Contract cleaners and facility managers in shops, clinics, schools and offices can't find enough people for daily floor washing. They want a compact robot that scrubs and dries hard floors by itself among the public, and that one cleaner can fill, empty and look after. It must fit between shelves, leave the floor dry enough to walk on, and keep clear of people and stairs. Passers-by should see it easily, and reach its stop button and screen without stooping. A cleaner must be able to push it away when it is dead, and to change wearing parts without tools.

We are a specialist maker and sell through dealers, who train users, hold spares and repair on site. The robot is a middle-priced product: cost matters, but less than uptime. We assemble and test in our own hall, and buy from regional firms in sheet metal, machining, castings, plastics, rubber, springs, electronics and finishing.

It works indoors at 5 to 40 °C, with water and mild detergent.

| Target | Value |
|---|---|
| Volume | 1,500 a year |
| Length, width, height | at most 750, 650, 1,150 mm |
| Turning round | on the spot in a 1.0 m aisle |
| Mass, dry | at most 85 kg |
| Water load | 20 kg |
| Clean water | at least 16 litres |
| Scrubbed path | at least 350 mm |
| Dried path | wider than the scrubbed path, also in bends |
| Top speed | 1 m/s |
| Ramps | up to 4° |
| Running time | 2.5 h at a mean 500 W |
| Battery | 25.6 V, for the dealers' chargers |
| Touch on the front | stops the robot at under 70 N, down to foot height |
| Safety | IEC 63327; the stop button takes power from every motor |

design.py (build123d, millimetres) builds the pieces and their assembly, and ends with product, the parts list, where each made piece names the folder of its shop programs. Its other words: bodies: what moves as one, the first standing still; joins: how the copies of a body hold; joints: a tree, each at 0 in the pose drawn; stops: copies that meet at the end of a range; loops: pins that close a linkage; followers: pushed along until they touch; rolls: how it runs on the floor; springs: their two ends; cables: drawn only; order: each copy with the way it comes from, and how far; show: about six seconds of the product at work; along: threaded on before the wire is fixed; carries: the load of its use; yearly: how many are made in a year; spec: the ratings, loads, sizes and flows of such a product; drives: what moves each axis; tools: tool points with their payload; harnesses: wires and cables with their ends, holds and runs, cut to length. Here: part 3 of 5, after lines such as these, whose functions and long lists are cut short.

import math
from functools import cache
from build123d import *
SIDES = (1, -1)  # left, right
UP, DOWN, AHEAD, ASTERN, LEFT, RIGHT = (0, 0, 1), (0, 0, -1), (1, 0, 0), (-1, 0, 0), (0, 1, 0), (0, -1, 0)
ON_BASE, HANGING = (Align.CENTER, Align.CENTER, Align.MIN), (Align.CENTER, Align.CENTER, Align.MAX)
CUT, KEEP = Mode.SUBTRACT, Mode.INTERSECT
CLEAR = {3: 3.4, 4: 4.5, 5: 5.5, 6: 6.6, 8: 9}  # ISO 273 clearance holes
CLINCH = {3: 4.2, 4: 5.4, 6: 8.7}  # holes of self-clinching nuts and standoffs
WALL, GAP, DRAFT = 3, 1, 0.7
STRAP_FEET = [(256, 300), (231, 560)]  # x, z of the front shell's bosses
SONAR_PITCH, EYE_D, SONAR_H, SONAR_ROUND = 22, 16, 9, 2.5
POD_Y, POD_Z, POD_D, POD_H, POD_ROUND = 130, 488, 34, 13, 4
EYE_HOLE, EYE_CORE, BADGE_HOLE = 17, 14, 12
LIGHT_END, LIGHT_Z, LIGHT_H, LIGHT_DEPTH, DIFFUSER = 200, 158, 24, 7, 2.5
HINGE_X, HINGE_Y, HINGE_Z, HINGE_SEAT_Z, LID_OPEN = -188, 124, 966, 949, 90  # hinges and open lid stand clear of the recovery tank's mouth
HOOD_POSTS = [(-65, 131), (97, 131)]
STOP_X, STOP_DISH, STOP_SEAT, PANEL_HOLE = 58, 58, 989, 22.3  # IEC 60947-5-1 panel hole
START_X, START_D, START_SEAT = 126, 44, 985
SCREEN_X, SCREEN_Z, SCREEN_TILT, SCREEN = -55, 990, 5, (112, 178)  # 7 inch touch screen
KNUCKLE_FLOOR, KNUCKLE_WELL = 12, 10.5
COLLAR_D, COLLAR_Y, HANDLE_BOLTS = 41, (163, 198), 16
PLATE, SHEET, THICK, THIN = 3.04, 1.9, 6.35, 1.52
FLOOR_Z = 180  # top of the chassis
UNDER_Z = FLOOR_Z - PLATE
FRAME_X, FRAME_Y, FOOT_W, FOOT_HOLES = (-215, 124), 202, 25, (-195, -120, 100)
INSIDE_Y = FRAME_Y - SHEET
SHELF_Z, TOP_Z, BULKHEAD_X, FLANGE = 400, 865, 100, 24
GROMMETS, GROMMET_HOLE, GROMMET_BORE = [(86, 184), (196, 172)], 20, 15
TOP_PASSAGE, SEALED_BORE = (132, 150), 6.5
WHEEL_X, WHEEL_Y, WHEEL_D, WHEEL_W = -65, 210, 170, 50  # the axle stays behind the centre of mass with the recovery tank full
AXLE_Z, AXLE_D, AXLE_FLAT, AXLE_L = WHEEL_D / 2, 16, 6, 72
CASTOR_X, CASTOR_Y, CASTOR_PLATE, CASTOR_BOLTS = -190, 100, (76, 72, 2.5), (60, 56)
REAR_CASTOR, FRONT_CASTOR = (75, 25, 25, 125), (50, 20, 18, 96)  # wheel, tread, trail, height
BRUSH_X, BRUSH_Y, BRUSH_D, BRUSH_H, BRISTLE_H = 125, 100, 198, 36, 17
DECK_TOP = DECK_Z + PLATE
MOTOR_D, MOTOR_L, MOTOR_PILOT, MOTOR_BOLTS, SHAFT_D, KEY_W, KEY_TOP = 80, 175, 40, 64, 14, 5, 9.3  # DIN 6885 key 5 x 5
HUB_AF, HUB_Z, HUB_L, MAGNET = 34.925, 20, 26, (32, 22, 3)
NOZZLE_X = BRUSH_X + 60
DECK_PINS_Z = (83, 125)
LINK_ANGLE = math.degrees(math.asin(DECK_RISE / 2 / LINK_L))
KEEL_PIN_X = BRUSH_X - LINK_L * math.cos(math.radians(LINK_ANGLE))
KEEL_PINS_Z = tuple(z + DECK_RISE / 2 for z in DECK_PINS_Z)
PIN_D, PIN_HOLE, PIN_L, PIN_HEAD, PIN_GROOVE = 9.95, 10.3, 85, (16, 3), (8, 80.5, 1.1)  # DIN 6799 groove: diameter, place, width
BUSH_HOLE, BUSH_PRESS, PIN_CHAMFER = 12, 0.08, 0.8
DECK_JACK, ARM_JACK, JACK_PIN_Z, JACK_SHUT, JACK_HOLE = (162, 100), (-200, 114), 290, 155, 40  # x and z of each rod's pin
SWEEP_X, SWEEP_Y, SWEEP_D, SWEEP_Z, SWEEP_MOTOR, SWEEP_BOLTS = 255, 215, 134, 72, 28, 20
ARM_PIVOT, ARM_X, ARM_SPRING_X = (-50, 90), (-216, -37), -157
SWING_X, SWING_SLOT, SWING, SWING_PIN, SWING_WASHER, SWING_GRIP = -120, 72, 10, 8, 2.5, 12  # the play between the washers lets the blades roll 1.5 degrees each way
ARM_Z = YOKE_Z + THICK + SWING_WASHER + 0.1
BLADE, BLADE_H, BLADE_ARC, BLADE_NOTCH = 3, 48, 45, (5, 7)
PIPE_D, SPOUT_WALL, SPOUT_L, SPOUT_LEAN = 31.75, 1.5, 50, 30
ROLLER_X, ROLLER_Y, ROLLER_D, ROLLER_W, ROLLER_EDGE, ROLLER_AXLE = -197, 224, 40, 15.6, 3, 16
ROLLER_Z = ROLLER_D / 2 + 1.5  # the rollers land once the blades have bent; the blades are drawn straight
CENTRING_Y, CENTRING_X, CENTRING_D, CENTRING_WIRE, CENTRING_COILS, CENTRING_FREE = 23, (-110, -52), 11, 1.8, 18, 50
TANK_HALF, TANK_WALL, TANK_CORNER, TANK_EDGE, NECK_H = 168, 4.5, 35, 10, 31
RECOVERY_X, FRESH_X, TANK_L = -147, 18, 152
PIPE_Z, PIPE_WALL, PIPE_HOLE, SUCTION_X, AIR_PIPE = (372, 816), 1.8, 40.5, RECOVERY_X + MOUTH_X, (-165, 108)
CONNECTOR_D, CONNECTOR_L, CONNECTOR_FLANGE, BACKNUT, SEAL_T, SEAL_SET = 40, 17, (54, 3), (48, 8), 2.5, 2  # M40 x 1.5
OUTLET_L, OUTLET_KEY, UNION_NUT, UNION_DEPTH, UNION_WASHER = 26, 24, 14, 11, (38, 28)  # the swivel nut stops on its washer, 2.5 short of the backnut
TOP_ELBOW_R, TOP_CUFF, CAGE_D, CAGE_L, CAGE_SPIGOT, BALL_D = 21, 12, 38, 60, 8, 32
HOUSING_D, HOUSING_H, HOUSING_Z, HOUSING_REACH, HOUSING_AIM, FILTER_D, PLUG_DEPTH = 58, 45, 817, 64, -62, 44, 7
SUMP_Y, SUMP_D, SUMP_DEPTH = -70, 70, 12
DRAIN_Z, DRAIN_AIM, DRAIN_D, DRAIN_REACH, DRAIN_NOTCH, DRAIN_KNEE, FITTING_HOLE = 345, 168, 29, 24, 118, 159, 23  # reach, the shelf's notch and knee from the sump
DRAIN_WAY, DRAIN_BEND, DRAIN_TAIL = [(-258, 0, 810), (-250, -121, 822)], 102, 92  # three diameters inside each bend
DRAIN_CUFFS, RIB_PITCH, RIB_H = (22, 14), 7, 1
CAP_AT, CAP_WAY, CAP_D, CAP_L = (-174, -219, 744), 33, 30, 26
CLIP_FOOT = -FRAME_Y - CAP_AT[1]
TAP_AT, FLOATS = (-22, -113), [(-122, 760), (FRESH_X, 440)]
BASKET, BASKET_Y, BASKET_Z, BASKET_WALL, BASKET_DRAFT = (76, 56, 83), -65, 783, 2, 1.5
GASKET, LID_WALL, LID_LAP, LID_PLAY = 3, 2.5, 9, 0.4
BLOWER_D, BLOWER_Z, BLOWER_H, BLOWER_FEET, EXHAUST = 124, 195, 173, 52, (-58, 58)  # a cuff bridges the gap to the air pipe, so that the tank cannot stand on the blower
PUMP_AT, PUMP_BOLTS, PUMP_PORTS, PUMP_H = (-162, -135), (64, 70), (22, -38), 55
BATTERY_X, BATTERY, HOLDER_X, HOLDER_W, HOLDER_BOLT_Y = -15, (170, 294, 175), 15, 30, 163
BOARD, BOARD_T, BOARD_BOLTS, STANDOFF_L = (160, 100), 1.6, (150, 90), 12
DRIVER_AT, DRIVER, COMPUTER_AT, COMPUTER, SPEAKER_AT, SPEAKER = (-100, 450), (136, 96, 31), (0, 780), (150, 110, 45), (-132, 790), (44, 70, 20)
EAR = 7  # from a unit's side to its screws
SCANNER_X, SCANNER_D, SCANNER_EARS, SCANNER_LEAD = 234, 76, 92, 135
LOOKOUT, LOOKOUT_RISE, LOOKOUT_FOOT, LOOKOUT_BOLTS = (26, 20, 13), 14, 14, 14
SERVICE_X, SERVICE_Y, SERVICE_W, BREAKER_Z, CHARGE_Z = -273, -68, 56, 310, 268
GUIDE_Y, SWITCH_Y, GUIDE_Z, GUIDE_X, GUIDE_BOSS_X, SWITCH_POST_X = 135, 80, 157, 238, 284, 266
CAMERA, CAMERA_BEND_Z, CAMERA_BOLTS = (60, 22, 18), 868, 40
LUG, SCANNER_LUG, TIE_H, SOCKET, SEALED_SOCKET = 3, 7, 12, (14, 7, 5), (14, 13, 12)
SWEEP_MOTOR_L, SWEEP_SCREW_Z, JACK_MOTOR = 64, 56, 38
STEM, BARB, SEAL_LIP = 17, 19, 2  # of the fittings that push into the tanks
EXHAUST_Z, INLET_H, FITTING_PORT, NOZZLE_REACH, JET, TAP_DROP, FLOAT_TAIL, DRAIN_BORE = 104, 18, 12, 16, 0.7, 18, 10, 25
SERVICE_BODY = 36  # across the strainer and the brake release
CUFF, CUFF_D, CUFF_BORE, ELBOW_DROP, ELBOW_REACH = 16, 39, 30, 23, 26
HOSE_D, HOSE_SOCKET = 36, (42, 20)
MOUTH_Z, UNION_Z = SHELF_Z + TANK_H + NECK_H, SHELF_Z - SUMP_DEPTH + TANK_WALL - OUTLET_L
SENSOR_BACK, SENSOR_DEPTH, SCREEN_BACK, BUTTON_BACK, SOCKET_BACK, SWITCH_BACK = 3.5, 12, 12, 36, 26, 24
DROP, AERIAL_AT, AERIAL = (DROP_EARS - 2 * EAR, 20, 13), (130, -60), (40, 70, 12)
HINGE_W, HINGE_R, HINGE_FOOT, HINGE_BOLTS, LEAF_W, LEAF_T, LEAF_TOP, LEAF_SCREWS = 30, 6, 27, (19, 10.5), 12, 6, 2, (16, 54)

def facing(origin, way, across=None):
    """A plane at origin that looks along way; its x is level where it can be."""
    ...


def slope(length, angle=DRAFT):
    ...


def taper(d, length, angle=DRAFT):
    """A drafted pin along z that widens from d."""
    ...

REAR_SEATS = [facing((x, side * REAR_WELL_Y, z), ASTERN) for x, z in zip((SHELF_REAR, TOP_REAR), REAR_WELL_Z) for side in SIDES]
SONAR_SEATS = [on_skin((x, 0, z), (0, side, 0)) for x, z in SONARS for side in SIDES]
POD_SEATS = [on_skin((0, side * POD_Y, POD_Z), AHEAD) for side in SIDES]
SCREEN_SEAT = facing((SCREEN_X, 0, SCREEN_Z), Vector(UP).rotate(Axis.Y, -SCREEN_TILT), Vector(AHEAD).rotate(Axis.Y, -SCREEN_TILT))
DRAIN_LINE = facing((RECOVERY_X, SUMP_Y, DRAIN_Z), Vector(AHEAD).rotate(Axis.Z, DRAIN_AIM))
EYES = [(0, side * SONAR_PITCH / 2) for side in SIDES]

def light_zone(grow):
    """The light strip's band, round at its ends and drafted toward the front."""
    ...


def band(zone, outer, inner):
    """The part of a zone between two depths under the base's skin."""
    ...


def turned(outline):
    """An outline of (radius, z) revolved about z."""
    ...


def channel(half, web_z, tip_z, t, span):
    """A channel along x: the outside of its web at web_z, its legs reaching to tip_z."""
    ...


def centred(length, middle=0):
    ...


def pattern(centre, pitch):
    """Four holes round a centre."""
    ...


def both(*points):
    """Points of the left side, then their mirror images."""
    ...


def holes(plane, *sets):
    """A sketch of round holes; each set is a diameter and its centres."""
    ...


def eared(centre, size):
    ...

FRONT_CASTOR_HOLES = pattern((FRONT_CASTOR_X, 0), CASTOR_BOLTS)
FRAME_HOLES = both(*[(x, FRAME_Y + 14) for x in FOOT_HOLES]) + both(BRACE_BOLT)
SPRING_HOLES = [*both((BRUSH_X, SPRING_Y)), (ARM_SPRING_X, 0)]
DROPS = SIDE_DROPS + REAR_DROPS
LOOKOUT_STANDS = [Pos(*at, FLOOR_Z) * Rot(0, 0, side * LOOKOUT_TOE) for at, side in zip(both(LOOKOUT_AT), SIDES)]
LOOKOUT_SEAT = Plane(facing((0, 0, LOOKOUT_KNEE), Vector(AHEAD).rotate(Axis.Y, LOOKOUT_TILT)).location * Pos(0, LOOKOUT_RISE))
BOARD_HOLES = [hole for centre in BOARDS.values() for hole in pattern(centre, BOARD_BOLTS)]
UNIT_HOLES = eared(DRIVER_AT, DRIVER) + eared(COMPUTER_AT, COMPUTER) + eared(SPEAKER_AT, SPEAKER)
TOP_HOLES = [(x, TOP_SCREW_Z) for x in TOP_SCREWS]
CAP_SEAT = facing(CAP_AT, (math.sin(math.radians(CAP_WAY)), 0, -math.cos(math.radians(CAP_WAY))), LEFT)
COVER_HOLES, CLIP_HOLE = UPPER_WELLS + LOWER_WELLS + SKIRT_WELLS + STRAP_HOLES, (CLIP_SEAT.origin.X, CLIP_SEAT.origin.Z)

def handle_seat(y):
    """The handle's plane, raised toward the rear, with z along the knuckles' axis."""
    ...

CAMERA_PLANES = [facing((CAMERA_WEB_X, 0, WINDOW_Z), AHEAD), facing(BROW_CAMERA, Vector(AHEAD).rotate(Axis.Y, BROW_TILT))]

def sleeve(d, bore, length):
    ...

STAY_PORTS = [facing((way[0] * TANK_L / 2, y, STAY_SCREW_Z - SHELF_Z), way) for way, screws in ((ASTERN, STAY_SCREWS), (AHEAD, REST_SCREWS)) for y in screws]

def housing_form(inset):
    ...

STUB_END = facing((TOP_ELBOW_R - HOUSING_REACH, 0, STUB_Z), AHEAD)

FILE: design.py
def make_filter_housing():
    """The air rises through the float valve in its floor, passes the filter and leaves by the stub, so that the ball shuts before water reaches the foam."""
    reach = HOUSING_REACH - TOP_ELBOW_R
    with BuildPart() as housing:
        add(housing_form(0))
        fillet(housing.edges().group_by(Axis.Z)[0], 2)
        with Locations(STUB_END):
            add(taper(PIPE_D, reach))
            add(taper(PIPE_D - 2 * BASKET_WALL, reach, -DRAFT), mode=CUT)
        add(housing_form(LID_WALL), mode=CUT)
        Cylinder(PIPE_D / 2 + 0.1, LID_WALL, align=ON_BASE, mode=CUT)
    return housing.part


def make_standpipe():
    return sleeve(PIPE_D, PIPE_D - 2 * PIPE_WALL, PIPE_Z[1] - PIPE_Z[0])


# ======== Circuit boards ========


@cache
def make_board():
    """The bare outline that the power, motor and control boards share."""
    with BuildPart() as board:
        with BuildSketch():
            Rectangle(*BOARD)
            with GridLocations(*BOARD_BOLTS, 2, 2):
                Circle(1.6, mode=CUT)
        extrude(amount=BOARD_T)
    return board.part


# ======== Standard parts ========


def socket_screw(head, d, length, key, depth):
    """A shank under a head's outline of (radius, z), with a hexagon socket."""
    with BuildPart() as screw:
        add(turned([(0, -length), (0.39 * d, -length), (d / 2, 0.11 * d - length), (d / 2, 0), *head, (0, head[-1][1])]))
        with BuildSketch(Plane.XY.offset(head[-1][1])):
            RegularPolygon(key / 2, 6, major_radius=False)
        extrude(amount=-depth, mode=CUT)
    return screw.part


@cache
def make_button_screw(d, length):
    head, key = {3: (5.7, 2), 4: (7.6, 2.5), 5: (9.5, 3), 6: (10.5, 4)}[d]
    return socket_screw([(head / 2, 0), (head / 2, 0.08 * d), (0.42 * head, 0.3 * d), (0.6 * key, 0.55 * d)], d, length, key, 0.35 * d)


@cache
def make_cap_screw(d, length):
    head, key = {4: (7, 3), 6: (10, 5), 8: (13, 6)}[d]
    return socket_screw([(head / 2, 0), (head / 2, 0.9 * d), (head / 2 - 0.1 * d, d)], d, length, key, 0.55 * d)


def make_shoulder_screw(length):
    return socket_screw([(3.99, 0), (3.99, length), (6.5, length), (6.5, length + 5.5)], 6, 11, 4, 3.3)


def make_flat_thumb_screw():
    return turned([(0, -8), (1.2, -8), (1.5, -7.7), (1.5, 0), (6, 0), (6, 2.5), (0, 2.5)])


@cache
def make_tapping_screw(length=13):
    with BuildPart() as screw:
        add(turned([(0, -length), (0.4, -length), (2.1, 3.4 - length), (2.1, 0), (4, 0), (4, 2), (2.6, 3.5), (0, 3.5)]))
        with Locations((0, 0, 3.5)):
            Box(4.4, 1, 4, mode=CUT)
            Box(1, 4.4, 4, mode=CUT)
    return screw.part


def make_spring_post(reach):
    """The middle of its groove lies at reach from the shoulder."""
    near, far = centred(CENTRING_D + 0.6, reach)
    return socket_screw([(4, 0), (4, near), (2, near), (2, far), (4, far), (4, far + 3.5)], 4, 5, 2.5, 2.5)


def make_thumb_screw():
    return turned([(0, -16), (3, -16), (3, 0), (6, 0), (6, 10), (12, 10), (12, 15), (0, 15)])


def make_knurled_nut():
    return turned([(2.5, 0), (5, 0), (5, 6.5), (10, 6.5), (10, 11.5), (2.5, 11.5)])


def make_flat_knurled_nut():
    return turned([(2.5, 0), (10, 0), (10, 5), (2.5, 5)])


def make_roller_axle():
    """Its shoulder stands on the bracket at z = 0; a nut turned by hand seats on the far end."""
    end = ROLLER_AXLE
    return socket_screw([(3.99, 0), (3.99, end), (2.5, end), (2.5, end + 4.5), (2, end + 5)], 6, 11, 2.5, 2)


def make_blade_stud():
    """An end blade buttons over its head; the socket serves only to fit the stud."""
    return socket_screw([(2.5, 0), (2.5, BLADE), (4, BLADE), (4, BLADE + 1), (2.5, BLADE + 2.2)], 4, 7, 2.5, 2)


def hexagon(af, height, bore=0):
    with BuildPart() as nut:
        with BuildSketch():
            RegularPolygon(af / 2, 6, major_radius=False)
        extrude(amount=height)
        if bore:
            Hole(bore / 2)
    return nut.part


@cache
def make_lock_nut():
    with BuildPart() as nut:
        add([hexagon(10, 5.2, 6), sleeve(9, 6, 7)])
    return nut.part


def make_insert():
    return turned([(3, 0), (3.5, 0), (3.5, -12), (3, -12)])


def make_blanking_plug():
    seat = KNUCKLE_WELL / 2 + 0.2
    return turned([(0, -8), (seat - 0.5, -8), (seat, -7), (seat, -0.8), (seat - 2, 0), (0, 0)])


def make_clinch_nut(d):
    body, height = {4: (7.9, 2), 6: (11, 4)}[d]
    return turned([(d / 2, -0.9), (CLINCH[d] / 2, -0.9), (CLINCH[d] / 2, 0), (body / 2, 0), (body / 2, height), (d / 2, height)])


def make_e_clip():
    with BuildPart() as clip:
        add(sleeve(16, PIN_GROOVE[0], 1))
        Box(10, 6.8, 3, align=(Align.MIN, Align.CENTER, Align.CENTER), mode=CUT)
    return clip.part


def make_standoff(d, af, length):
    with BuildPart() as standoff:
        add(hexagon(af, length))
        Cylinder(d / 2, 6, align=HANGING)
        with Locations((0, 0, length)):
            Cylinder(d / 2, 2.5 * d, align=HANGING, mode=CUT)
    return standoff.part


@cache
def make_flanged_bush():
    return turned([(5.02, -6), (BUSH_HOLE / 2 + 0.02, -6), (BUSH_HOLE / 2 + 0.02, 0), (9, 0), (9, 1), (5.02, 1)])


def make_grommet(t, hole=GROMMET_HOLE, bore=GROMMET_BORE):
    seat, inner = hole / 2, bore / 2
    return turned([(inner, -t - 2), (seat, -t - 2), (seat + 1.2, -t), (seat, -t), (seat, 0), (seat + 3, 0), (seat + 3, 2), (inner, 2)])


def make_tie_mount():
    with BuildPart() as mount:
        Box(19, 19, 2, align=ON_BASE)
        Box(10, 10, TIE_H, align=ON_BASE)
        with Locations((0, 0, TIE_H - 3)):
            Box(5, 12, 1.8, mode=CUT)
    return mount.part



MOUTHS = {  # of the sealed two-pole socket on each motor
    "Brush motor": facing((MOTOR_D / 2, 0, MOTOR_L - 15), AHEAD),
    "Side brush motor": facing((0, 0, SWEEP_MOTOR_L), UP),
    "Actuator": facing((JACK_MOTOR, 0, -14), UP),
    "Blower": facing((0, 0, 70), Vector(AHEAD).rotate(Axis.Z, -65)).offset(42),
    "Pump": facing((12, 45, PUMP_H), UP),
}
DROP_MOUTH, LOOKOUT_MOUTH = facing((0, DROP[1] / 2, 8), LEFT), facing((0, -LOOKOUT[1] / 2, 8), RIGHT)


def make_wheel_stator():
    """Axle, winding and two bearings; z points away from the robot."""
    axle = AXLE_D / 2 - 0.02
    with BuildPart() as stator:
        add(turned([(0, -AXLE_L), (axle, -AXLE_L), (axle, -22), (17.5, -22), (17.5, -13), (58, -13), (58, 13), (17.5, 13), (17.5, 22), (0, 22)]))
        with Locations((0, -AXLE_FLAT - 5, -WHEEL_W / 2 - 7)):
            Box(AXLE_D, 10, AXLE_L, align=HANGING, mode=CUT)
    return stator.part


def make_wheel_rotor():
    rim, half = WHEEL_D / 2 - 15, WHEEL_W / 2
    return turned([(8.1, -half), (rim, -half), (rim, half), (0, half), (0, 22.1), (17.55, 22.1), (17.55, 16), (58.6, 16), (58.6, -16), (17.55, -16), (17.55, -22.1), (8.1, -22.1)])


def make_tyre():
    with BuildPart() as tyre:
        Cylinder(WHEEL_D / 2, WHEEL_W)
        fillet(tyre.edges().filter_by(GeomType.CIRCLE), 8)
        Hole(WHEEL_D / 2 - 15)
    return tyre.part


def castor_crown(size):
    wheel, _, _, height = size
    return wheel + 12 - height


def make_castor_plate(size):
    """Top plate, swivel head and king pin; a tall head holds the spring."""
    crown = castor_crown(size)
    with BuildPart() as plate:
        with BuildSketch():
            RectangleRounded(*CASTOR_PLATE[:2], 6)
            with GridLocations(*CASTOR_BOLTS, 2, 2):
                Circle(CLEAR[6] / 2, mode=CUT)
        extrude(amount=-CASTOR_PLATE[2])
        add(turned([(0, 0), (20, 0), (20, crown + 0.1), (5, crown + 0.1), (5, crown - 3.1), (8, crown - 3.1), (8, crown - 5), (0, crown - 5)]))
    return plate.part


def make_castor_fork(size):
    wheel, tread, trail, height = size
    crown, axle = castor_crown(size), wheel / 2 - height
    with BuildPart() as yoke:
        add(channel(tread / 2 + 6, crown, axle - 9, 3, (-trail - 9, 20)))
        with BuildSketch(Plane.XZ):
            Polygon((20, crown), (-20, crown), (-trail - 9, axle - 9), (-trail + 9, axle - 9), (20, crown - 8), align=None)
        extrude(amount=wheel, both=True, mode=KEEP)
        with Locations((0, 0, crown)):
            Cylinder(5.1, 10, mode=CUT)
        with Locations(facing((-trail, 0, axle), LEFT)):
            Cylinder(4, tread + 16)
    return yoke.part


def make_castor_wheel(size):
    wheel, tread, trail, height = size
    with BuildPart() as roller:
        with Locations(facing((-trail, 0, wheel / 2 - height), LEFT)):
            Cylinder(wheel / 2, tread)
            fillet(roller.edges().filter_by(GeomType.CIRCLE), 5)
            Cylinder(9, tread + 5.6)
            Cylinder(4.1, 2 * tread, mode=CUT)
    return roller.part


def make_brush_motor():
    gearbox, pilot = MOTOR_D / 2, MOTOR_PILOT / 2
    with BuildPart() as motor:
        add(turned([(8.55, -3), (pilot, -3), (pilot, 0), (gearbox, 0), (gearbox, 58), (gearbox - 4, 62), (gearbox - 4, MOTOR_L - 5), (gearbox - 9, MOTOR_L), (0, MOTOR_L), (0, 20), (8.55, 20)]))
        extrude(holes(Plane.XY, (5, pattern((0, 0), [MOTOR_BOLTS / math.sqrt(2)] * 2))), amount=10, mode=CUT)
    return with_sealed_socket(motor.part, MOUTHS["Brush motor"])


SHAFT_END = HUB_Z + 1 - DECK_TOP


def make_brush_shaft():
    shoulder, seat = HUB_Z + HUB_L - DECK_TOP, SHAFT_D / 2 - 0.02
    with BuildPart() as shaft:
        add(turned([(3, SHAFT_END), (seat, SHAFT_END), (seat, shoulder), (8.5, shoulder), (8.5, 19.9), (0, 19.9), (0, SHAFT_END + 14), (3, SHAFT_END + 14)]))
        with Locations((KEY_TOP - 0.3 - KEY_W / 2, 0, SHAFT_END + 2)):
            Box(KEY_W, KEY_W - 0.04, 20, align=ON_BASE)
    return shaft.part

def make_disc_brush():
    gutter, bore = NOZZLE_X - BRUSH_X, MAGNET[0] / 2 - 0.02
    with BuildPart() as brush:
        add(turned([(bore, BRISTLE_H), (BRUSH_D / 2 - 2, BRISTLE_H), (BRUSH_D / 2 - 2, 28), (gutter + 14, BRUSH_H), (gutter + 4, BRUSH_H), (gutter + 4, 24), (gutter - 10, 24), (gutter - 10, BRUSH_H), (bore, BRUSH_H)]))
        with Locations((0, 0, HUB_Z)):
            add(hexagon(HUB_AF + 0.3, HUB_L), mode=CUT)
        with PolarLocations(gutter, 8):
            Hole(3)
        with BuildSketch():
            for radius, count in ((BRUSH_D / 2 - 8, 40), (gutter + 13, 32), (gutter - 13, 20)):
                with PolarLocations(radius, count):
                    Rectangle(15, 9)
        extrude(amount=BRISTLE_H)
    return brush.part


def make_side_brush_motor():
    with BuildPart() as motor:
        add(turned([(3.05, -2), (5, -2), (5, 0), (SWEEP_MOTOR / 2, 0), (SWEEP_MOTOR / 2, SWEEP_MOTOR_L), (0, SWEEP_MOTOR_L), (0, 10), (3.05, 10)]))
        with GridLocations(SWEEP_BOLTS, 0, 2, 1):
            Cylinder(1.5, 6, align=ON_BASE, mode=CUT)
    return with_sealed_socket(motor.part, MOUTHS["Side brush motor"])


def make_side_brush_shaft():
    with BuildPart() as shaft:
        add(turned([(0, -20), (2.98, -20), (2.98, 9.9), (0, 9.9)]))
        with Locations((4.5, 0, -4)):
            Box(4, 8, 16, align=HANGING, mode=CUT)
    return shaft.part


def make_side_brush():
    root, reach = Vector(16, 0, 30), Vector(SWEEP_D / 2 - 2, 0, 2)
    with BuildPart() as brush:
        add(turned([(0, 25), (22, 25), (22, 32), (9.5, 38), (9.5, SWEEP_Z - 10), (3, SWEEP_Z - 10), (3, SWEEP_Z - 21), (0, SWEEP_Z - 21)]))
        with Locations(facing((0, 0, SWEEP_SCREW_Z), AHEAD)):
            Cylinder(1.5, 12, align=ON_BASE, mode=CUT)
        with BuildPart(mode=Mode.PRIVATE) as tuft:
            for point, width in ((root, 3.5), (reach, 12)):
                with BuildSketch(facing(point, reach - root)):
                    Rectangle(width, 4)
            loft()
        with PolarLocations(0, 20):
            add(tuft.part)
    return brush.part


def make_actuator():
    """Hangs from its rear eye at the origin, with its motor toward +x."""
    with BuildPart() as housing:
        with BuildSketch(Plane.XY.offset(-14)):
            with Locations((JACK_MOTOR / 2, 0)):
                SlotCenterToCenter(JACK_MOTOR, 42)
        extrude(amount=-30)
        Box(20, 20, 14, align=HANGING)
        with Locations((0, 0, -14)):
            Cylinder(16, JACK_SHUT - 31, align=HANGING)
            with Locations((JACK_MOTOR, 0)):
                Cylinder(17, 84, align=HANGING)
        with Locations(facing((0, 0, 0), LEFT)):
            Cylinder(10, 20)
            Cylinder(5.1, 20, mode=CUT)
        with Locations((0, 0, -42)):
            Cylinder(10.1, JACK_SHUT, align=HANGING, mode=CUT)
    return with_sealed_socket(housing.part, MOUTHS["Actuator"])


def make_actuator_rod():
    with BuildPart() as rod:
        add(turned([(0, -10), (8, -10), (10, -8), (10, JACK_SHUT - 44), (0, JACK_SHUT - 44)]))
        with Locations(facing((0, 0, 0), LEFT)):
            Cylinder(5.1, 20, mode=CUT)
    return rod.part


def cased(size, screws=(), d=4, radius=4):
    """A box on z = 0, with a lug out to each screw."""
    with BuildPart() as unit:
        with BuildSketch():
            RectangleRounded(*size[:2], radius)
        extrude(amount=size[2])
        if screws:
            with Locations(*screws):
                Box(2 * EAR + 2, 2 * EAR, LUG, align=ON_BASE)
                Cylinder(CLEAR[d] / 2, LUG, align=ON_BASE, mode=CUT)
    return unit.part


SOCKETS = {  # the plug and the mouth of each socket, on its unit
    "Battery": {name: (plug, facing((x, -BATTERY[1] / 2, z), RIGHT)) for name, plug, x, z in (("pack", "XT90", -40, 110), ("charge", "XT60", -40, 70), ("pack data", "JST XH 3", 62, 120))},
    "Wheel driver": {
        name: (plug, facing((x, y, DRIVER[2]), UP))
        for name, plug, x, y in (("driver supply", "XT60", -28, 30), ("pack bus", "JST XH 3", -55, 20), ("driver bus", "JST XH 3", 52, 30), ("driver stop", "JST XH 2", 20, 34), ("left outlet", "Mini-Fit 2x6", 25, -10), ("right outlet", "Mini-Fit 2x7", -15, -10))
    },
    "Computer": {
        **{name: (plug, facing((x, -COMPUTER[1] / 2, 24), RIGHT)) for name, plug, x in (("computer supply", "pluggable 3.81 2", -55), ("computer bus", "JST XH 3", 45))},
        **{name: (plug, facing((COMPUTER[0] / 2, y, 24), AHEAD)) for name, plug, y in (("aerial port", "SMA", 40), ("screen port", "USB-C", 15), ("camera port 1", "USB-A", -12), ("camera port 2", "USB-A", -38))},
        "scanner port": ("USB-A", facing((-15, -COMPUTER[1] / 2, 30), RIGHT)),
        "audio": ("JST PH 2", facing((-COMPUTER[0] / 2, -40, 24), ASTERN)),
    },
}


def socketed(unit, *mouths):
    with BuildPart() as piece:
        add(unit)
        with Locations(*mouths):
            Box(*SOCKET, align=HANGING, mode=CUT)
    return piece.part


def with_sealed_socket(unit, mouth):
    with BuildPart() as piece:
        add(unit)
        with Locations(mouth):
            Box(*(size + 4 for size in SEALED_SOCKET), align=HANGING)
            Box(*SEALED_SOCKET, align=HANGING, mode=CUT)
            with GridLocations(6, 0, 2, 1):
                Box(1.5, 0.8, SEALED_SOCKET[2], align=HANGING)  # AMP Superseal 1.5 blades
    return piece.part


def mouths_of(unit):
    return [mouth for _, mouth in SOCKETS[unit].values()]


def make_wheel_driver():
    return socketed(cased(DRIVER, eared((0, 0), DRIVER)), *mouths_of("Wheel driver"))


def make_battery():
    with BuildPart() as battery:
        add(cased(BATTERY, radius=8))
        fillet(battery.edges().group_by(Axis.Z)[-1], 4)
        Box(BATTERY[0] - 30, BATTERY[1] - 30, 3, mode=CUT)  # it stands on its rim
    return socketed(battery.part, *mouths_of("Battery"))


def make_computer():
    with BuildPart() as computer:
        add(cased(COMPUTER, eared((0, 0), COMPUTER)))
        with Locations((0, 0, COMPUTER[2])), GridLocations(10, 0, 14, 1):
            Box(6, COMPUTER[1], 9, align=HANGING, mode=CUT)  # fins
    return socketed(computer.part, *mouths_of("Computer"))


def make_scanner():
    with BuildPart() as scanner:
        add(turned([(0, 5.5), (SCANNER_D / 2, 5.5), (SCANNER_D / 2, 20), (SCANNER_D / 2 - 2, 21), (SCANNER_D / 2 - 4, 40), (0, 41)]))
        with Locations(*both((0, SCANNER_EARS / 2 - 3))):
            Box(16, 18, SCANNER_LUG, align=ON_BASE)
        extrude(holes(Plane.XY, (CLEAR[3], both((0, SCANNER_EARS / 2)))), amount=SCANNER_LUG, mode=CUT)
    return scanner.part


def make_blower():
    """Foot, motor, fan case and inlet along z; the outlet points down."""
    with BuildPart() as blower:
        add(turned([(0, 0), (BLOWER_D / 2 - 2, 0), (BLOWER_D / 2 - 2, 8), (38, 8), (38, 90), (BLOWER_D / 2, 98), (BLOWER_D / 2, 145), (PIPE_D / 2, 152), (PIPE_D / 2, BLOWER_H), (0, BLOWER_H)]))
        with BuildSketch(Plane.XY.offset(EXHAUST_Z)):
            SlotCenterPoint(Vector(EXHAUST) / 2, EXHAUST, 40)
        extrude(amount=36)
        with Locations((*EXHAUST, EXHAUST_Z)):
            Cylinder(PIPE_D / 2, 20, align=HANGING)
        with BuildSketch(Plane.XY.offset(EXHAUST_Z + 4)):
            Circle(BLOWER_D / 2 - 5)
            SlotCenterPoint(Vector(EXHAUST) / 2, EXHAUST, 32)
        extrude(amount=28, mode=CUT)
        with Locations((*EXHAUST, EXHAUST_Z - 10), (0, 0, 155)):
            Cylinder(PIPE_D / 2 - PIPE_WALL, 50, mode=CUT)
        with PolarLocations(BLOWER_FEET, 3):
            Cylinder(2.5, 8, align=ON_BASE, mode=CUT)
    return with_sealed_socket(blower.part, MOUTHS["Blower"])


def make_buffer():
    height = BLOWER_Z - FLOOR_Z
    return turned([(2.5, 0), (9, 0), (9, height), (2.5, height), (2.5, height + 7), (0, height + 7), (0, 6), (2.5, 6)])


def make_pump():
    with BuildPart() as pump:
        add(cased((PUMP_BOLTS[0] - 2 * EAR, 110, PUMP_H), pattern((0, 0), PUMP_BOLTS), radius=10))
        with Locations(*[(0, y, PUMP_H) for y in PUMP_PORTS]):
            Cylinder(5, 12, align=HANGING, mode=CUT)
    return with_sealed_socket(pump.part, MOUTHS["Pump"])


def make_strainer():
    """The head lies behind the panel; the mesh comes out with the cap, and the head then shuts the water off."""
    return turned([(0, -SOCKET_BACK), (SERVICE_BODY / 2, -SOCKET_BACK), (SERVICE_BODY / 2, 0), (11, 0), (11, 14), (9, 14), (9, 16), (10.5, 16), (10.5, 32), (0, 32)])


def make_brake_release():
    """A quarter turn of its wing opens its contact in the stop circuit, then draws both cables, and stays past centre."""
    with BuildPart() as release:
        Box(SERVICE_BODY, SERVICE_BODY, SOCKET_BACK, align=HANGING)
        Cylinder(11, 14, align=ON_BASE)
        Box(20, 8, 32, align=ON_BASE)
    return socketed(release.part, facing((0, 0, -SOCKET_BACK), DOWN))


def make_pump_inlet():
    return turned([(2, -12), (5, -12), (5, 0), (7, 0), (7, INLET_H), (2, INLET_H)])


def make_water_valve():
    with BuildPart() as valve:
        add(turned([(0, -12), (5, -12), (5, 0), (12, 0), (12, 22), (14, 22), (14, 50), (0, 50)]))
        with Locations(facing((0, 0, FITTING_PORT), AHEAD)):
            Cylinder(6.5, 22, align=ON_BASE)
    return valve.part


def make_nozzle(ports):
    with BuildPart() as nozzle:
        add(turned([(0, -4), (2.5, -4), (2.5, 0), (5, 0), (5, FITTING_PORT + 7), (0, FITTING_PORT + 7)]))
        with Locations(*[facing((0, 0, FITTING_PORT), way) for way in ports]):
            Cylinder(5.8, NOZZLE_REACH, align=ON_BASE)
            Cylinder(2, NOZZLE_REACH, align=ON_BASE, mode=CUT)
        Cylinder(JET / 2, 2 * FITTING_PORT, mode=CUT)  # two like jets share the water evenly
    return nozzle.part


def make_tap():
    with BuildPart() as tap:
        add(turned([(0, -TAP_DROP - 8), (14, -TAP_DROP - 8), (14, -SEAL_LIP), (STEM / 2, -SEAL_LIP), (STEM / 2, 7), (BARB / 2, 7), (8, 10), (4, 10), (4, -TAP_DROP), (0, -TAP_DROP)]))
        with Locations((0, 0, -TAP_DROP - 8)):
            Box(26, 5, 8, align=HANGING)
    return tap.part


def make_float_switch():
    return turned([(0, -55), (8, -55), (8, -10), (BARB / 2, -7), (STEM / 2, -7), (STEM / 2, SEAL_LIP), (15, SEAL_LIP), (15, 6), (6, 6), (6, FLOAT_TAIL), (0, FLOAT_TAIL)])


def make_tank_connector():
    """The underside of its flange is z = 0."""
    bore, (flange, thick) = PIPE_D / 2 + 0.05, CONNECTOR_FLANGE
    return turned([(bore, -CONNECTOR_L), (CONNECTOR_D / 2, -CONNECTOR_L), (CONNECTOR_D / 2, 0), (flange / 2, 0), (flange / 2, thick), (bore + 1, thick), (bore, thick - 1)])


def make_drain_connector():
    """The underside of its flange is z = 0. A key in its bore holds it from below while the backnut is drawn up."""
    with BuildPart() as connector:
        Cylinder(CONNECTOR_D / 2, OUTLET_L, align=HANGING)
        Cylinder(CONNECTOR_FLANGE[0] / 2, CONNECTOR_FLANGE[1], align=ON_BASE)
        with Locations((0, 0, -OUTLET_L)):
            add(hexagon(OUTLET_KEY, 2 * OUTLET_L), mode=CUT)
    return connector.part


def make_drain_barb():
    """An elbow with a swivel nut, whose washer lies on z = 0; the barb points toward +x."""
    drop, floor, bore = UNION_Z - DRAIN_Z, UNION_NUT - UNION_DEPTH, DRAIN_BORE / 2 - 1
    with BuildPart() as barb:
        with BuildLine(Plane.XZ):
            FilletPolyline((0, -floor), (0, -drop), (DRAIN_REACH, -drop), radius=drop - floor - 2)
        with BuildSketch(Plane.XY.offset(-floor)):
            Circle(DRAIN_D / 2)
            Circle(bore, mode=CUT)
        sweep()
        with Locations((0, 0, -floor)):
            add(hexagon(BACKNUT[0], UNION_NUT, 2 * bore))
        Cylinder(CONNECTOR_D / 2, UNION_DEPTH, align=ON_BASE, mode=CUT)
        with Locations(facing((DRAIN_REACH, 0, -drop), AHEAD)):
            add(turned([(bore, 0), (bore + 1.4, 0), (bore + 1.4, DRAIN_CUFFS[0] - 3), (bore + 0.6, DRAIN_CUFFS[0]), (bore, DRAIN_CUFFS[0])]))
    return barb.part


def make_drain_hose():
    """Corrugated between two plain cuffs."""
    start, groove = DRAIN_LINE.offset(DRAIN_REACH), sleeve(DRAIN_D + 2 * RIB_H, DRAIN_D - 2 * RIB_H, RIB_PITCH / 2)
    with BuildPart() as hose:
        with BuildLine() as middle:
            FilletPolyline(start.origin, DRAIN_LINE.offset(DRAIN_KNEE).origin, *DRAIN_WAY, CAP_SEAT.offset(-DRAIN_TAIL).origin, CAP_SEAT.origin, radius=DRAIN_BEND)
        with BuildSketch(start):
            Circle(DRAIN_D / 2)
            Circle(DRAIN_BORE / 2, mode=CUT)
        sweep()
        way = middle.wire()
        shares = [along / way.length for along in range(DRAIN_CUFFS[0] + RIB_PITCH // 2, int(way.length) - DRAIN_CUFFS[1], RIB_PITCH)]
        with Locations(*[Plane(way @ share, z_dir=way % share) for share in shares]):
            add(groove, mode=CUT)
    return hose.part


def make_drain_cap():
    """A stopper; its plug goes into the hose."""
    outer, plug = CAP_D / 2, DRAIN_BORE / 2 + 0.4
    with BuildPart() as cap:
        add(turned([(0, -10), (plug - 1, -10), (plug, -8), (plug, 0), (outer - 1.5, 0), (outer, 1.5), (outer, CAP_L), (0, CAP_L)]))
        fillet(cap.edges().filter_by(GeomType.CIRCLE).sort_by(Axis.Z)[-1], 7)
    return cap.part


def make_hose_clip():
    with BuildPart() as clip:
        with BuildSketch():
            Circle(CAP_D / 2 + 1.5)
            Rectangle(CLIP_FOOT, 14, align=(Align.MIN, Align.CENTER))
            Circle(CAP_D / 2, mode=CUT)
            Rectangle(CAP_D, CAP_D - 3, align=(Align.MAX, Align.CENTER), mode=CUT)
        extrude(amount=5, both=True)
        with Locations(facing((CLIP_FOOT, 0, 0), AHEAD)):
            Cylinder(2, 5, align=ON_BASE)
    return clip.part


def make_port_seal(stem=STEM, hole=FITTING_HOLE):
    """The stem squeezes its wall by a fifth."""
    bore, seat = (stem - 0.15 * (hole - stem)) / 2, hole / 2 + 0.2
    return turned([(bore, -7), (seat, -7), (seat, 0), (seat + 3, 0), (seat + 3, SEAL_LIP), (bore, SEAL_LIP)])


def make_pipe_seal():
    return sleeve(CONNECTOR_FLANGE[0], CONNECTOR_D, SEAL_T)


def hose_socket():
    """The suction hose screws into it, down to z = 0."""
    (outer, depth), bore = HOSE_SOCKET, PIPE_D / 2 - PIPE_WALL
    return turned([(bore, -3), (outer / 2, -3), (outer / 2, depth), (HOSE_D / 2, depth), (HOSE_D / 2, 0), (bore, 0)])


def make_suction_cuff():
    """The spout ends at z = 0."""
    with BuildPart() as cuff:
        with Locations((0, 0, -CUFF)):
            add(sleeve(CUFF_D, CUFF_BORE, CUFF))
        with Locations((0, 0, 3)):
            add(hose_socket())
    return cuff.part


def make_pipe_elbow():
    """One socket ends at the origin, the other looks toward +x."""
    with BuildPart() as elbow:
        with BuildSketch():
            Circle(CUFF_D / 2)
            Circle(PIPE_D / 2 - PIPE_WALL, mode=CUT)
        revolve(axis=Axis((TOP_ELBOW_R, 0, 0), LEFT), revolution_arc=90)
        with Locations(facing((0, 0, 0), DOWN), facing((TOP_ELBOW_R, 0, TOP_ELBOW_R), AHEAD)):
            add(sleeve(CUFF_D, CUFF_BORE, TOP_CUFF))
    return elbow.part


def make_float_cage():
    """The ball rises to the seat at z = 0 and shuts the blower's intake."""
    outer, seat = CAGE_D / 2, BALL_D / 2 - 3
    with BuildPart() as cage:
        add(turned([(0, -CAGE_L), (outer, -CAGE_L), (outer, 0), (PIPE_D / 2, 0), (PIPE_D / 2, CAGE_SPIGOT), (seat, CAGE_SPIGOT), (seat, -2), (outer - 2, -2), (outer - 2, 2 - CAGE_L), (0, 2 - CAGE_L)]))
        with Locations((0, 0, -CAGE_L / 2)), PolarLocations(outer, 4):
            Box(12, 18, CAGE_L - 10, mode=CUT)
    return cage.part


def make_float_ball():
    with BuildPart() as ball:
        with Locations((0, 0, 2 - CAGE_L)):
            Sphere(BALL_D / 2, align=ON_BASE)
    return ball.part


def make_suction_elbow():
    """Its socket takes the standpipe's foot at the origin; the hose leaves toward -x."""
    with BuildPart() as elbow:
        with BuildLine(Plane.XZ):
            FilletPolyline((0, CUFF), (0, -ELBOW_DROP), (-ELBOW_REACH, -ELBOW_DROP), radius=ELBOW_DROP - 1)
        with BuildSketch(Plane.XY.offset(CUFF)):
            Circle(CUFF_D / 2)
            Circle(PIPE_D / 2 - PIPE_WALL, mode=CUT)
        sweep()
        Cylinder(CUFF_BORE / 2, CUFF, align=ON_BASE, mode=CUT)
        with Locations(facing((-ELBOW_REACH, 0, -ELBOW_DROP), ASTERN)):
            add(hose_socket())
    return elbow.part


def make_air_filter():
    """A ring round the float valve's outlet, pressed down by the housing's plug."""
    return sleeve(FILTER_D, PIPE_D - 1, HOUSING_H - LID_WALL - PLUG_DEPTH + 1.5)


def make_filter_plug():
    """Its flange lies on z = 0."""
    seat, flange = HOUSING_D / 2 - LID_WALL + slope(HOUSING_H) + 0.4, HOUSING_D / 2 + 3
    return turned([(0, -PLUG_DEPTH), (seat - 1, -PLUG_DEPTH), (seat, 1.5 - PLUG_DEPTH), (seat, 0), (flange, 0), (flange, 2.5), (seat - 3, 2.5), (seat - 3, 3 - PLUG_DEPTH), (0, 3 - PLUG_DEPTH)])


def sonar_eye(height):
    return turned([(0, -SENSOR_BACK), (EYE_CORE / 2, -SENSOR_BACK), (EYE_CORE / 2, height - 0.5), (0, height - 0.5)])


def make_eye_sleeve(height):
    """Squeezed by a fifth in the cover and in the housing."""
    collar, tip = [EYE_CORE / 2 + (d - EYE_CORE) / 2 / 0.8 for d in (EYE_HOLE, EYE_D)]
    return turned([(EYE_CORE / 2, -SENSOR_BACK), (collar, -SENSOR_BACK), (collar, 0), (tip, 0), (tip, height - 0.5), (EYE_CORE / 2, height - 0.5)])


def make_sonar():
    with BuildPart() as sensor:
        with Locations((0, 0, -SENSOR_BACK)):
            Box(22, SONAR_PITCH + 22, SENSOR_DEPTH, align=HANGING)
        with Locations(*EYES):
            add(sonar_eye(SONAR_H))
    return socketed(sensor.part, facing((0, 0, -SENSOR_BACK - SENSOR_DEPTH), DOWN))


def make_pod_sensor():
    with BuildPart() as sensor:
        with Locations((0, 0, -SENSOR_BACK)):
            Cylinder(12, SENSOR_DEPTH, align=HANGING)
        add(sonar_eye(POD_H))
    return socketed(sensor.part, facing((0, 0, -SENSOR_BACK - SENSOR_DEPTH), DOWN))


def make_drop_sensor():
    return socketed(cased(DROP, eared((0, 0), DROP), 3, 2), DROP_MOUTH)


def make_front_drop_sensor():
    """Looks along z."""
    with BuildPart() as sensor:
        add(cased(LOOKOUT, radius=2))
        with GridLocations(LOOKOUT_BOLTS, 0, 2, 1):
            Cylinder(1.5, 6, align=ON_BASE, mode=CUT)
        with Locations((0, 0, LOOKOUT[2])), GridLocations(11, 0, 2, 1):
            Cylinder(4, 2, mode=CUT)
    return socketed(sensor.part, LOOKOUT_MOUTH)


def make_speaker():
    with BuildPart() as speaker:
        add(cased(SPEAKER, eared((0, 0), SPEAKER)))
        with Locations((0, 0, SPEAKER[2])):
            Cone(7, 18, 5, align=HANGING, mode=CUT)
    return speaker.part


def make_camera():
    with BuildPart() as camera:
        add(cased(CAMERA, radius=6))
        with GridLocations(CAMERA_BOLTS, 0, 2, 1):
            Cylinder(1.5, 6, align=ON_BASE, mode=CUT)
        with Locations((0, 0, CAMERA[2])), GridLocations(18, 0, 3, 1):
            Cylinder(4.5, 2, mode=CUT)
    return socketed(camera.part, facing((CAMERA[0] / 2, 0, CAMERA[2] / 2), AHEAD, UP))


def make_screen():
    with BuildPart() as screen:
        add(cased((*SCREEN, 4), radius=6))
        Box(SCREEN[0] - 24, SCREEN[1] - 24, SCREEN_BACK, align=HANGING)
    return socketed(screen.part, facing((0, 0, -SCREEN_BACK), DOWN))


def make_stop_button():
    with BuildPart() as button:
        add(turned([(0, -BUTTON_BACK), (11, -BUTTON_BACK), (11, 0), (15, 0), (15, 6), (9, 6), (9, 11), (20, 11), (20, 23), (0, 23)]))
        fillet(button.edges().filter_by(GeomType.CIRCLE).sort_by(Axis.Z)[-1], 7)
    return socketed(button.part, facing((0, 0, -BUTTON_BACK), DOWN))


def make_start_button():
    button = turned([(0, -BUTTON_BACK), (11, -BUTTON_BACK), (11, 0), (START_D / 2, 0), (START_D / 2, 8), (START_D / 2 - 1, 9), (0, 9)])
    return socketed(button, facing((0, 0, -BUTTON_BACK), DOWN))


def make_main_switch():
    """The neck and the key point along +z; the contacts lie behind the panel."""
    with BuildPart() as switch:
        Box(44, 44, SOCKET_BACK, align=HANGING)
        Cylinder(11, 14, align=ON_BASE)
        Box(6, 20, 32, align=ON_BASE)
    return switch.part


def make_charge_socket():
    return turned([(0, -SOCKET_BACK), (11, -SOCKET_BACK), (11, 0), (15, 0), (15, 18), (10, 18), (10, 4), (0, 4)])


def make_bumper_switch():
    """The plunger works along z; the case lies behind z = 0."""
    with BuildPart() as switch:
        Box(49, 17.5, SWITCH_BACK, align=HANGING)
        add(sleeve(BUSH_HOLE, 7.2, 16))
    return socketed(switch.part, facing((0, -8.75, -SWITCH_BACK / 2), RIGHT, UP))


def make_switch_plunger():
    return turned([(0, 0), (2.5, 0), (3.55, -1), (3.55, -25), (0, -25)])


def make_light_strip():
    return band(light_zone(-6), DIFFUSER + 0.1, LIGHT_DEPTH - 0.1)


def make_hinge_base():
    """The pin lies along y through the origin."""
    drop = HINGE_Z - HINGE_SEAT_Z
    with BuildPart() as foot:
        with BuildSketch(Plane.XZ):
            Circle(HINGE_R)
            Polygon((-2, 0), (-2, -drop), (HINGE_FOOT, -drop), (HINGE_FOOT, LUG - drop), (2, LUG - drop), (2, 0), align=None)
        extrude(amount=HINGE_W / 2, both=True)
        with Locations(facing((0, 0, 0), LEFT)):
            Cylinder(HINGE_R + 1, LEAF_W + 0.2, mode=CUT)
            Cylinder(4, HINGE_W)
        extrude(holes(Plane.XY.offset(-drop), (CLEAR[4], both(HINGE_BOLTS))), amount=LUG, mode=CUT)
    return foot.part


def make_hinge_leaf():
    length = LEAF_SCREWS[1] + EAR
    with BuildPart() as leaf:
        with Locations((length / 2, 0, LEAF_TOP)):
            Box(length, LEAF_W, LEAF_T, align=HANGING)
        with Locations(facing((0, 0, 0), LEFT)):
            Cylinder(HINGE_R, LEAF_W)
            Cylinder(4, LEAF_W, mode=CUT)
        extrude(holes(Plane.XY.offset(LEAF_TOP), (4, [(x, 0) for x in LEAF_SCREWS])), amount=-LEAF_T, mode=CUT)
    return leaf.part


# ======== Places ========


def level(points, z, way=UP):
    """Places at one height, each with its z along way."""
    return [facing((x, y, z), way).location for x, y in points]


def on_bulkhead(points, lift=0):
    return [facing((BULKHEAD_X + SHEET + lift, y, z), AHEAD).location for y, z in points]


def across(points, y):
    """Places (x, z) that look outward at y, on the left side and then on the right."""
    return [facing((x, side * y, z), (0, side, 0)).location for side in SIDES for x, z in points]


def inward(points, y):
    """Places (x, z) at y that look toward the middle."""
    return [facing((x, y, z), (0, -y, 0)).location for x, z in points]


def off(seats, distance=0):
    return [seat.offset(distance).location for seat in seats]


def paired(places, step):
    return [place * Pos(Vector(step) * side / 2) for place in places for side in SIDES]


def each(places, piece):
    return [place * piece for place in places]


def on_handle_bolts(y, sides=SIDES, turn=0):
    return paired([handle_seat(side * y).location * Rot(turn, 0, 0) for side in sides], (0, HANDLE_BOLTS))


HOME = Location()
WHEELS, BRUSHES, SWEEPS, CASTORS = across([(WHEEL_X, AXLE_Z)], WHEEL_Y), both((BRUSH_X, BRUSH_Y)), both((SWEEP_X, SWEEP_Y)), both((CASTOR_X, CASTOR_Y))
LINKS = [Pos(KEEL_PIN_X, 0, z) * Rot(0, LINK_ANGLE, 0) * Rot(turn, 0, 0) for z, turn in zip(KEEL_PINS_Z, (0, 180))]
LINK_PINS = [pin for keel, deck in zip(KEEL_PINS_Z, DECK_PINS_Z) for pin in ((KEEL_PIN_X, keel), (BRUSH_X, deck))]
JACKS = [DECK_JACK, ARM_JACK]
STAND_PINS = [(x, JACK_PIN_Z) for x, _ in JACKS]
PINS = [*LINK_PINS, ARM_PIVOT, *STAND_PINS, *JACKS]
MOTOR_PLACES = {
    "Brush motor": level(BRUSHES, DECK_TOP),
    "Side brush motor": level(SWEEPS, SWEEP_Z),
    "Actuator": [Pos(x, 0, z) * Rot(0, 0, turn) for (x, z), turn in zip(STAND_PINS, (180, 0))],
    "Blower": [Pos(*AIR_PIPE, BLOWER_Z)],
    "Pump": [Pos(*PUMP_AT, FLOOR_Z)],
}
SEATS = level(SPRING_HOLES, UNDER_Z, DOWN) + level(SPRING_HOLES[:2], DECK_TOP) + level(SPRING_HOLES[2:], ARM_Z + PLATE)
SWING_BOLTS = [(SWING_X, 0), (SWING_X - SWING_SLOT, 0)]
ROLLER = [(ROLLER_X, ROLLER_Z)]
LOOKOUTS = [stand * LOOKOUT_SEAT.location for stand in LOOKOUT_STANDS]
DROP_SOCKETS = {f"{name}-{k}": place * mouth.location for name, places, mouth in (("Front drop sensor", LOOKOUTS, LOOKOUT_MOUTH), ("Drop sensor", DROPS, DROP_MOUTH)) for k, place in enumerate(places, 1)}
GUIDES, SWITCHES = ([facing((GUIDE_X, side * y, GUIDE_Z), AHEAD) for side in SIDES] for y in (GUIDE_Y, SWITCH_Y))
GUIDE_ENDS = [facing((GUIDE_BOSS_X, side * GUIDE_Y, GUIDE_Z), ASTERN) for side in SIDES]
PIPES = [(SUCTION_X, 0), AIR_PIPE]
FLOAT_PORTS = across(FLOATS, TANK_HALF)[:2]
DRAIN_PORT = Pos(RECOVERY_X, SUMP_Y, SHELF_Z - SUMP_DEPTH) * Rot(0, 0, DRAIN_AIM)
FLOOR_PORTS = [place * Pos(0, 0, TANK_WALL) for place in (*level(PIPES, SHELF_Z), DRAIN_PORT)]
UNION = Pos(RECOVERY_X, SUMP_Y, UNION_Z) * Rot(0, 0, DRAIN_AIM)
ELBOWS = [Pos(*at, PIPE_Z[1]) * Rot(0, 0, aim) for at, aim in zip(PIPES, (-90, HOUSING_AIM))]
CAGE = ELBOWS[1] * Pos(HOUSING_REACH, 0, HOUSING_Z - PIPE_Z[1])
STAY_SEATS = [Plane(Pos(RECOVERY_X, 0, SHELF_Z) * seat.location) for seat in STAY_PORTS]
SERVICE_SEATS = [facing((SERVICE_X, side * SERVICE_Y, z), ASTERN) for side in SIDES for z in (BREAKER_Z, CHARGE_Z)]
BUTTONS = [Pos(STOP_X, 0, STOP_SEAT), Pos(START_X, 0, START_SEAT)]
STRAPS = [Pos(x, side * FRAME_Y, z) * Rot(90 - 90 * side, 0, 0) for x, z in STRAP_FEET for side in SIDES]
CLINCH_PLACES = {  # by the sheet that they are pressed into
    "Clinch nut": {
        "Left upright-1": inward(COVER_HOLES, INSIDE_Y),
        "Right upright-1": inward(COVER_HOLES + [CLIP_HOLE], -INSIDE_Y),
        "Shelf-1": [place * Rot(180, 0, 0) for place in off(REAR_SEATS[:2], -SHEET)],
        "Bulkhead-1": [place * Rot(180, 0, 0) for place in on_bulkhead(UNIT_HOLES, -SHEET)],
        "Top plate-1": [
            *[place * Rot(180, 0, 0) for place in off(REAR_SEATS[2:], -SHEET)], *level(both(*HOOD_POSTS), TOP_Z - SHEET, DOWN), *inward(TOP_HOLES, INSIDE_Y - SHEET), *inward(TOP_HOLES, SHEET - INSIDE_Y),
        ],
    },
    "Large clinch nut": {
        "Chassis-1": level(FRAME_HOLES, UNDER_Z, DOWN),
        "Nose keel-1": level(FRONT_CASTOR_HOLES, FRONT_CASTOR[3] + PLATE),
        **{f"{hand} handle ear-1": on_handle_bolts(COLLAR_Y[0] - PLATE, [side], 180) for hand, side in zip(("Left", "Right"), SIDES)},
        **{f"Castor bracket-{k}": level(pattern(at, CASTOR_BOLTS), REAR_CASTOR[3] + PLATE) for k, at in enumerate(CASTORS, 1)},
    },
    "Board standoff": {"Bulkhead-1": on_bulkhead(BOARD_HOLES, -SHEET)},
}


# ======== Wiring ========


def sonar_pins(*numbers):
    return [net for k in numbers for net in ("+5V", "GND", "TRIGGER", f"ECHO{k}")]


LOGIC_LINK = "+12V +5V GND ENABLE PRECHARGE STOP_SENSE BRAKE_SENSE CLEAN_SENSE DRIVE_SENSE".split()
MOTOR_LINK = "GND GND BLOWER_AMPS BRUSH1_AMPS BRUSH2_AMPS VALVE SWEEP BLOWER BRUSH1 BRUSH2 PUMP DECK_UP DECK_DOWN ARM_UP ARM_DOWN GND".split()
PINOUTS = {
    "Power board": {
        "J1": ["GND", "+BAT"], "J2": ["GND", "+24V_DRIVE"], "J3": ["GND", "+24V_CLEAN"], "J4": ["+24V", "GND"], "J5": LOGIC_LINK,
        "J6": ["BRAKES_ARMED", "COIL", "BRAKES_ARMED", "TORQUE_ON"], "J7": ["TORQUE_ON", "COIL_LOW"], "J8": ["+24V_STOP", "BRAKES_ARMED"],
    },
    "Motor board": {
        "J1": ["GND", "+24V_CLEAN"], "J2": ["BLOWER_LOW", "BLOWER_PLUS"], "J3": ["BRUSH1_PLUS", "BRUSH1_LOW"], "J4": ["BRUSH2_PLUS", "BRUSH2_LOW"],
        "J5": ["+24V_SMALL", "SWEEP_LOW", "+24V_SMALL", "SWEEP_LOW", "DECK_A", "DECK_B", None], "J6": ["+24V_SMALL", "PUMP_LOW", "+24V_SMALL", "VALVE_LOW", "ARM_A", "ARM_B"], "J7": MOTOR_LINK,
    },
    "Control board": {
        "J1": LOGIC_LINK, "J2": MOTOR_LINK, "J3": [*[net for k in range(len(DROP_SOCKETS)) for net in ("+5V", "GND", f"EDGE{k + 1}")], *"BUMPER1 GND BUMPER2 GND +12V LIGHT_LOW".split()],
        "J4": [*sonar_pins(3, 4, 5, 6), None, None], "J5": [*sonar_pins(1, 2), "TANKS", "GND", "TANKS", "GND"], "J6": ["START", "GND"], "J7": ["CANH", "CANL", "GND"], "J8": ["CANH", "CANL", "GND"],
    },
}
BULKHEAD_FACE, SHELF_UNDER, SCREEN_REAR = BULKHEAD_X + SHEET, SHELF_Z - SHEET, SCREEN_SEAT.offset(-SCREEN_BACK)

TIES = {  # what the mount sticks to, where, the way it stands, and the way of the bundle
    **{name: ("Bulkhead-1", (BULKHEAD_FACE, y, z), AHEAD, along) for name, y, z, along in (
        ("trunk 1", 150, 387, LEFT), ("trunk 2", 60, 387, LEFT), ("trunk 3", -40, 387, LEFT), ("trunk 4", -140, 387, LEFT),
        ("supply 3", -186, 415, UP), ("supply 4", -186, 490, UP), ("base 1", 186, 512, UP),
        ("sonars 1", 125, 535, LEFT), ("sonars 2", 30, 535, LEFT), ("sonars 3", -120, 524, LEFT),
        ("data 1", 4, 480, UP), ("data 2", 0, 620, UP), ("data 3", 20, 690, LEFT), ("data 4", 120, 690, LEFT), ("data 5", 165, 745, UP), ("data 6", 165, 835, UP),
    )},
    **{name: ("Left upright-1" if side > 0 else "Right upright-1", (x, side * INSIDE_Y, z), (0, -side, 0), along) for name, side, x, z, along in (
        ("supply 1", -1, -130, 335, AHEAD), ("supply 2", -1, 86, 350, AHEAD), ("charge 1", -1, -125, 300, AHEAD), ("left drop", 1, 112, 300, UP), ("right drop", -1, 112, 300, UP),
        ("left side 1", 1, 70, 515, AHEAD), ("left side 2", 1, 55, 595, UP), ("left side 3", 1, 25, 720, UP), ("right side", -1, 70, 515, AHEAD),
        ("left axle", 1, 86, 285, UP), ("right axle", -1, 86, 285, UP),
    )},
    **{name: ("Chassis-1", (x, y, FLOOR_Z if way == UP else UNDER_Z), way, along) for name, x, y, way, along in (
        ("base 2", 150, 186, UP, AHEAD), ("base 3", 195, 115, DOWN, LEFT), ("base 4", 195, -115, DOWN, LEFT), ("base 5", 150, -186, UP, AHEAD), ("base 6", 10, -188, UP, AHEAD),
        ("base 7", -110, -188, UP, AHEAD), ("base 8", 10, 188, UP, AHEAD), ("base 9", -110, 188, UP, AHEAD), ("base middle", 195, 0, DOWN, LEFT), ("water 1", WHEEL_X, -162, UP, AHEAD), ("water 2", 100, -158, UP, AHEAD),
        ("left lookout", 222, 108, UP, LEFT), ("right lookout", 222, -108, UP, LEFT),
    )},
    **{name: ("Shelf-1", (x, y, SHELF_UNDER), DOWN, along) for name, x, y, along in (
        ("shelf 1", 50, -55, AHEAD), ("shelf 2", -90, -55, AHEAD), ("inlet 1", -92, 10, LEFT), ("inlet 2", -175, 55, AHEAD), ("supply middle", -20, -180, AHEAD), ("cross 1", 84, 15, LEFT), ("cross 2", 84, 135, LEFT),
        ("release 1", -212, 0, LEFT), ("release 2", -200, -125, LEFT), ("release 3", -84, -180, AHEAD),
    )},
    "top 1": ("Top plate-1", (70, TOP_PASSAGE[1], TOP_Z), UP, AHEAD),
    **{name: ("Left handle ear-1", (x, COLLAR_Y[0] - PLATE, z), RIGHT, AHEAD) for name, x, z in (("top 2", -40, 896), ("top 3", -155, 920))},  # clear of the tank lid's way out
    **{name: ("Touch screen-1", SCREEN_REAR.from_local_coords(at), -SCREEN_REAR.z_dir, SCREEN_REAR.x_dir) for name, at in (("lid 1", (-30, 60)), ("lid 2", (32, 45)))},
}
TIE_PLACES = [facing(at, way, along).location for _, at, way, along in TIES.values()]
BUNDLE_R = {"trunk": 5, "supply": 5.5, "data": 5}  # the others are thin
HOLDS = {name: {"tie": f"Tie mount-{k}", "at": list(Vector(at) + Vector(way) * (TIE_H + BUNDLE_R.get(name.split()[0], 4))), "along": list(along)} for k, (name, (_, at, way, along)) in enumerate(TIES.items(), 1)}


def end(copy, by, at, out, **more):
    return {"on": copy, "by": by, "at": list(at), "out": list(out), "row": list(facing(at, out).x_dir), **more}


def behind(copy, by, seat, depth, **more):
    return end(copy, by, seat.offset(-depth).origin, -seat.z_dir, **more)


UNIT_PLACES = {"Battery": Pos(BATTERY_X, 0, FLOOR_Z), "Wheel driver": on_bulkhead([DRIVER_AT])[0], "Computer": on_bulkhead([COMPUTER_AT])[0]}
REVERSED = ("brush 2", "sweep 2")  # the right-hand motors turn against the left-hand ones
PUMP_TOP, NOZZLE_Z = FLOOR_Z + PUMP_H, DECK_TOP + FITTING_PORT
INLET_Y, VALVE_Y = (PUMP_AT[1] + y for y in PUMP_PORTS)
STRAINER_HEAD, RELEASE_BODY = (seat.offset(-PLATE - SOCKET_BACK / 2).origin for seat in SERVICE_SEATS[2:])
MOTOR_ENDS = {"Brush motor": ["brush 1", "brush 2"], "Side brush motor": ["sweep 1", "sweep 2"], "Actuator": ["actuator 1", "actuator 2"], "Blower": ["blower"], "Pump": ["pump"]}
ENDS = {
    **{f"{board.split()[0].lower()} {ref}": {"board": f"{board}-1", "ref": ref, "keyed": "a label that names its socket"} for board, plugs in PINOUTS.items() for ref in plugs},
    **{name: end(f"{unit}-1", plug, place.position, place.z_axis.direction, keyed="a label that names its socket") for unit, sockets in SOCKETS.items() for name, (plug, mouth) in sockets.items() for place in [UNIT_PLACES[unit] * mouth.location]},
    **{f"{name} {k}": end(f"{piece}-{k}", by, (x, side * y, z), (out[0], side * out[1], out[2])) for k, side in enumerate(SIDES, 1) for name, piece, by, x, y, z, out in (
        ("wheel", "Wheel stator", "lead", WHEEL_X, WHEEL_Y - AXLE_L, AXLE_Z, RIGHT),
        ("bumper", "Bumper switch", "JST PH 2", GUIDE_X - 15, SWITCH_Y, GUIDE_Z - 8.75, DOWN),
    )},
    **{
        name: end(f"{motor}-{k}", "Superseal 2", mouth.position, mouth.z_axis.direction, row=list(mouth.x_axis.direction), keyed="a label that names its motor")
        for motor, names in MOTOR_ENDS.items() for k, name in enumerate(names, 1) for mouth in [MOTOR_PLACES[motor][k - 1] * MOUTHS[motor].location]
    },
    **{f"drop {k}": end(copy, "JST PH 3", mouth.position, mouth.z_axis.direction, keyed="a label that names its sensor") for k, (copy, mouth) in enumerate(DROP_SOCKETS.items(), 1)},
    **{f"sonar {k}": behind(f"Sonar-{k}", "JST PH 4", seat, SENSOR_BACK + SENSOR_DEPTH) for k, seat in enumerate(SONAR_SEATS, 1)},
    **{f"sonar {k + 4}": behind(f"Front sonar-{k}", "JST XH 4", seat, SENSOR_BACK + SENSOR_DEPTH) for k, seat in enumerate(POD_SEATS, 1)},
    **{f"float {k}": end(f"Float switch-{k}", "JST PH 2", (x, TANK_HALF + FLOAT_TAIL, z), LEFT) for k, (x, z) in enumerate(FLOATS, 1)},
    **{f"camera {k}": end(f"Depth camera-{k}", "USB-C", plane.from_local_coords((CAMERA[0] / 2, 0, CAMERA[2] / 2)), LEFT) for k, plane in enumerate(CAMERA_PLANES, 1)},
    "main switch": behind("Main switch-1", "ferrule", SERVICE_SEATS[0], PLATE + SOCKET_BACK, pitch=16),
    "release": behind("Brake release-1", "JST PH 2", SERVICE_SEATS[3], PLATE + SOCKET_BACK),
    "charge socket": behind("Charge socket-1", "solder", SERVICE_SEATS[1], SOCKET_BACK, pitch=8),
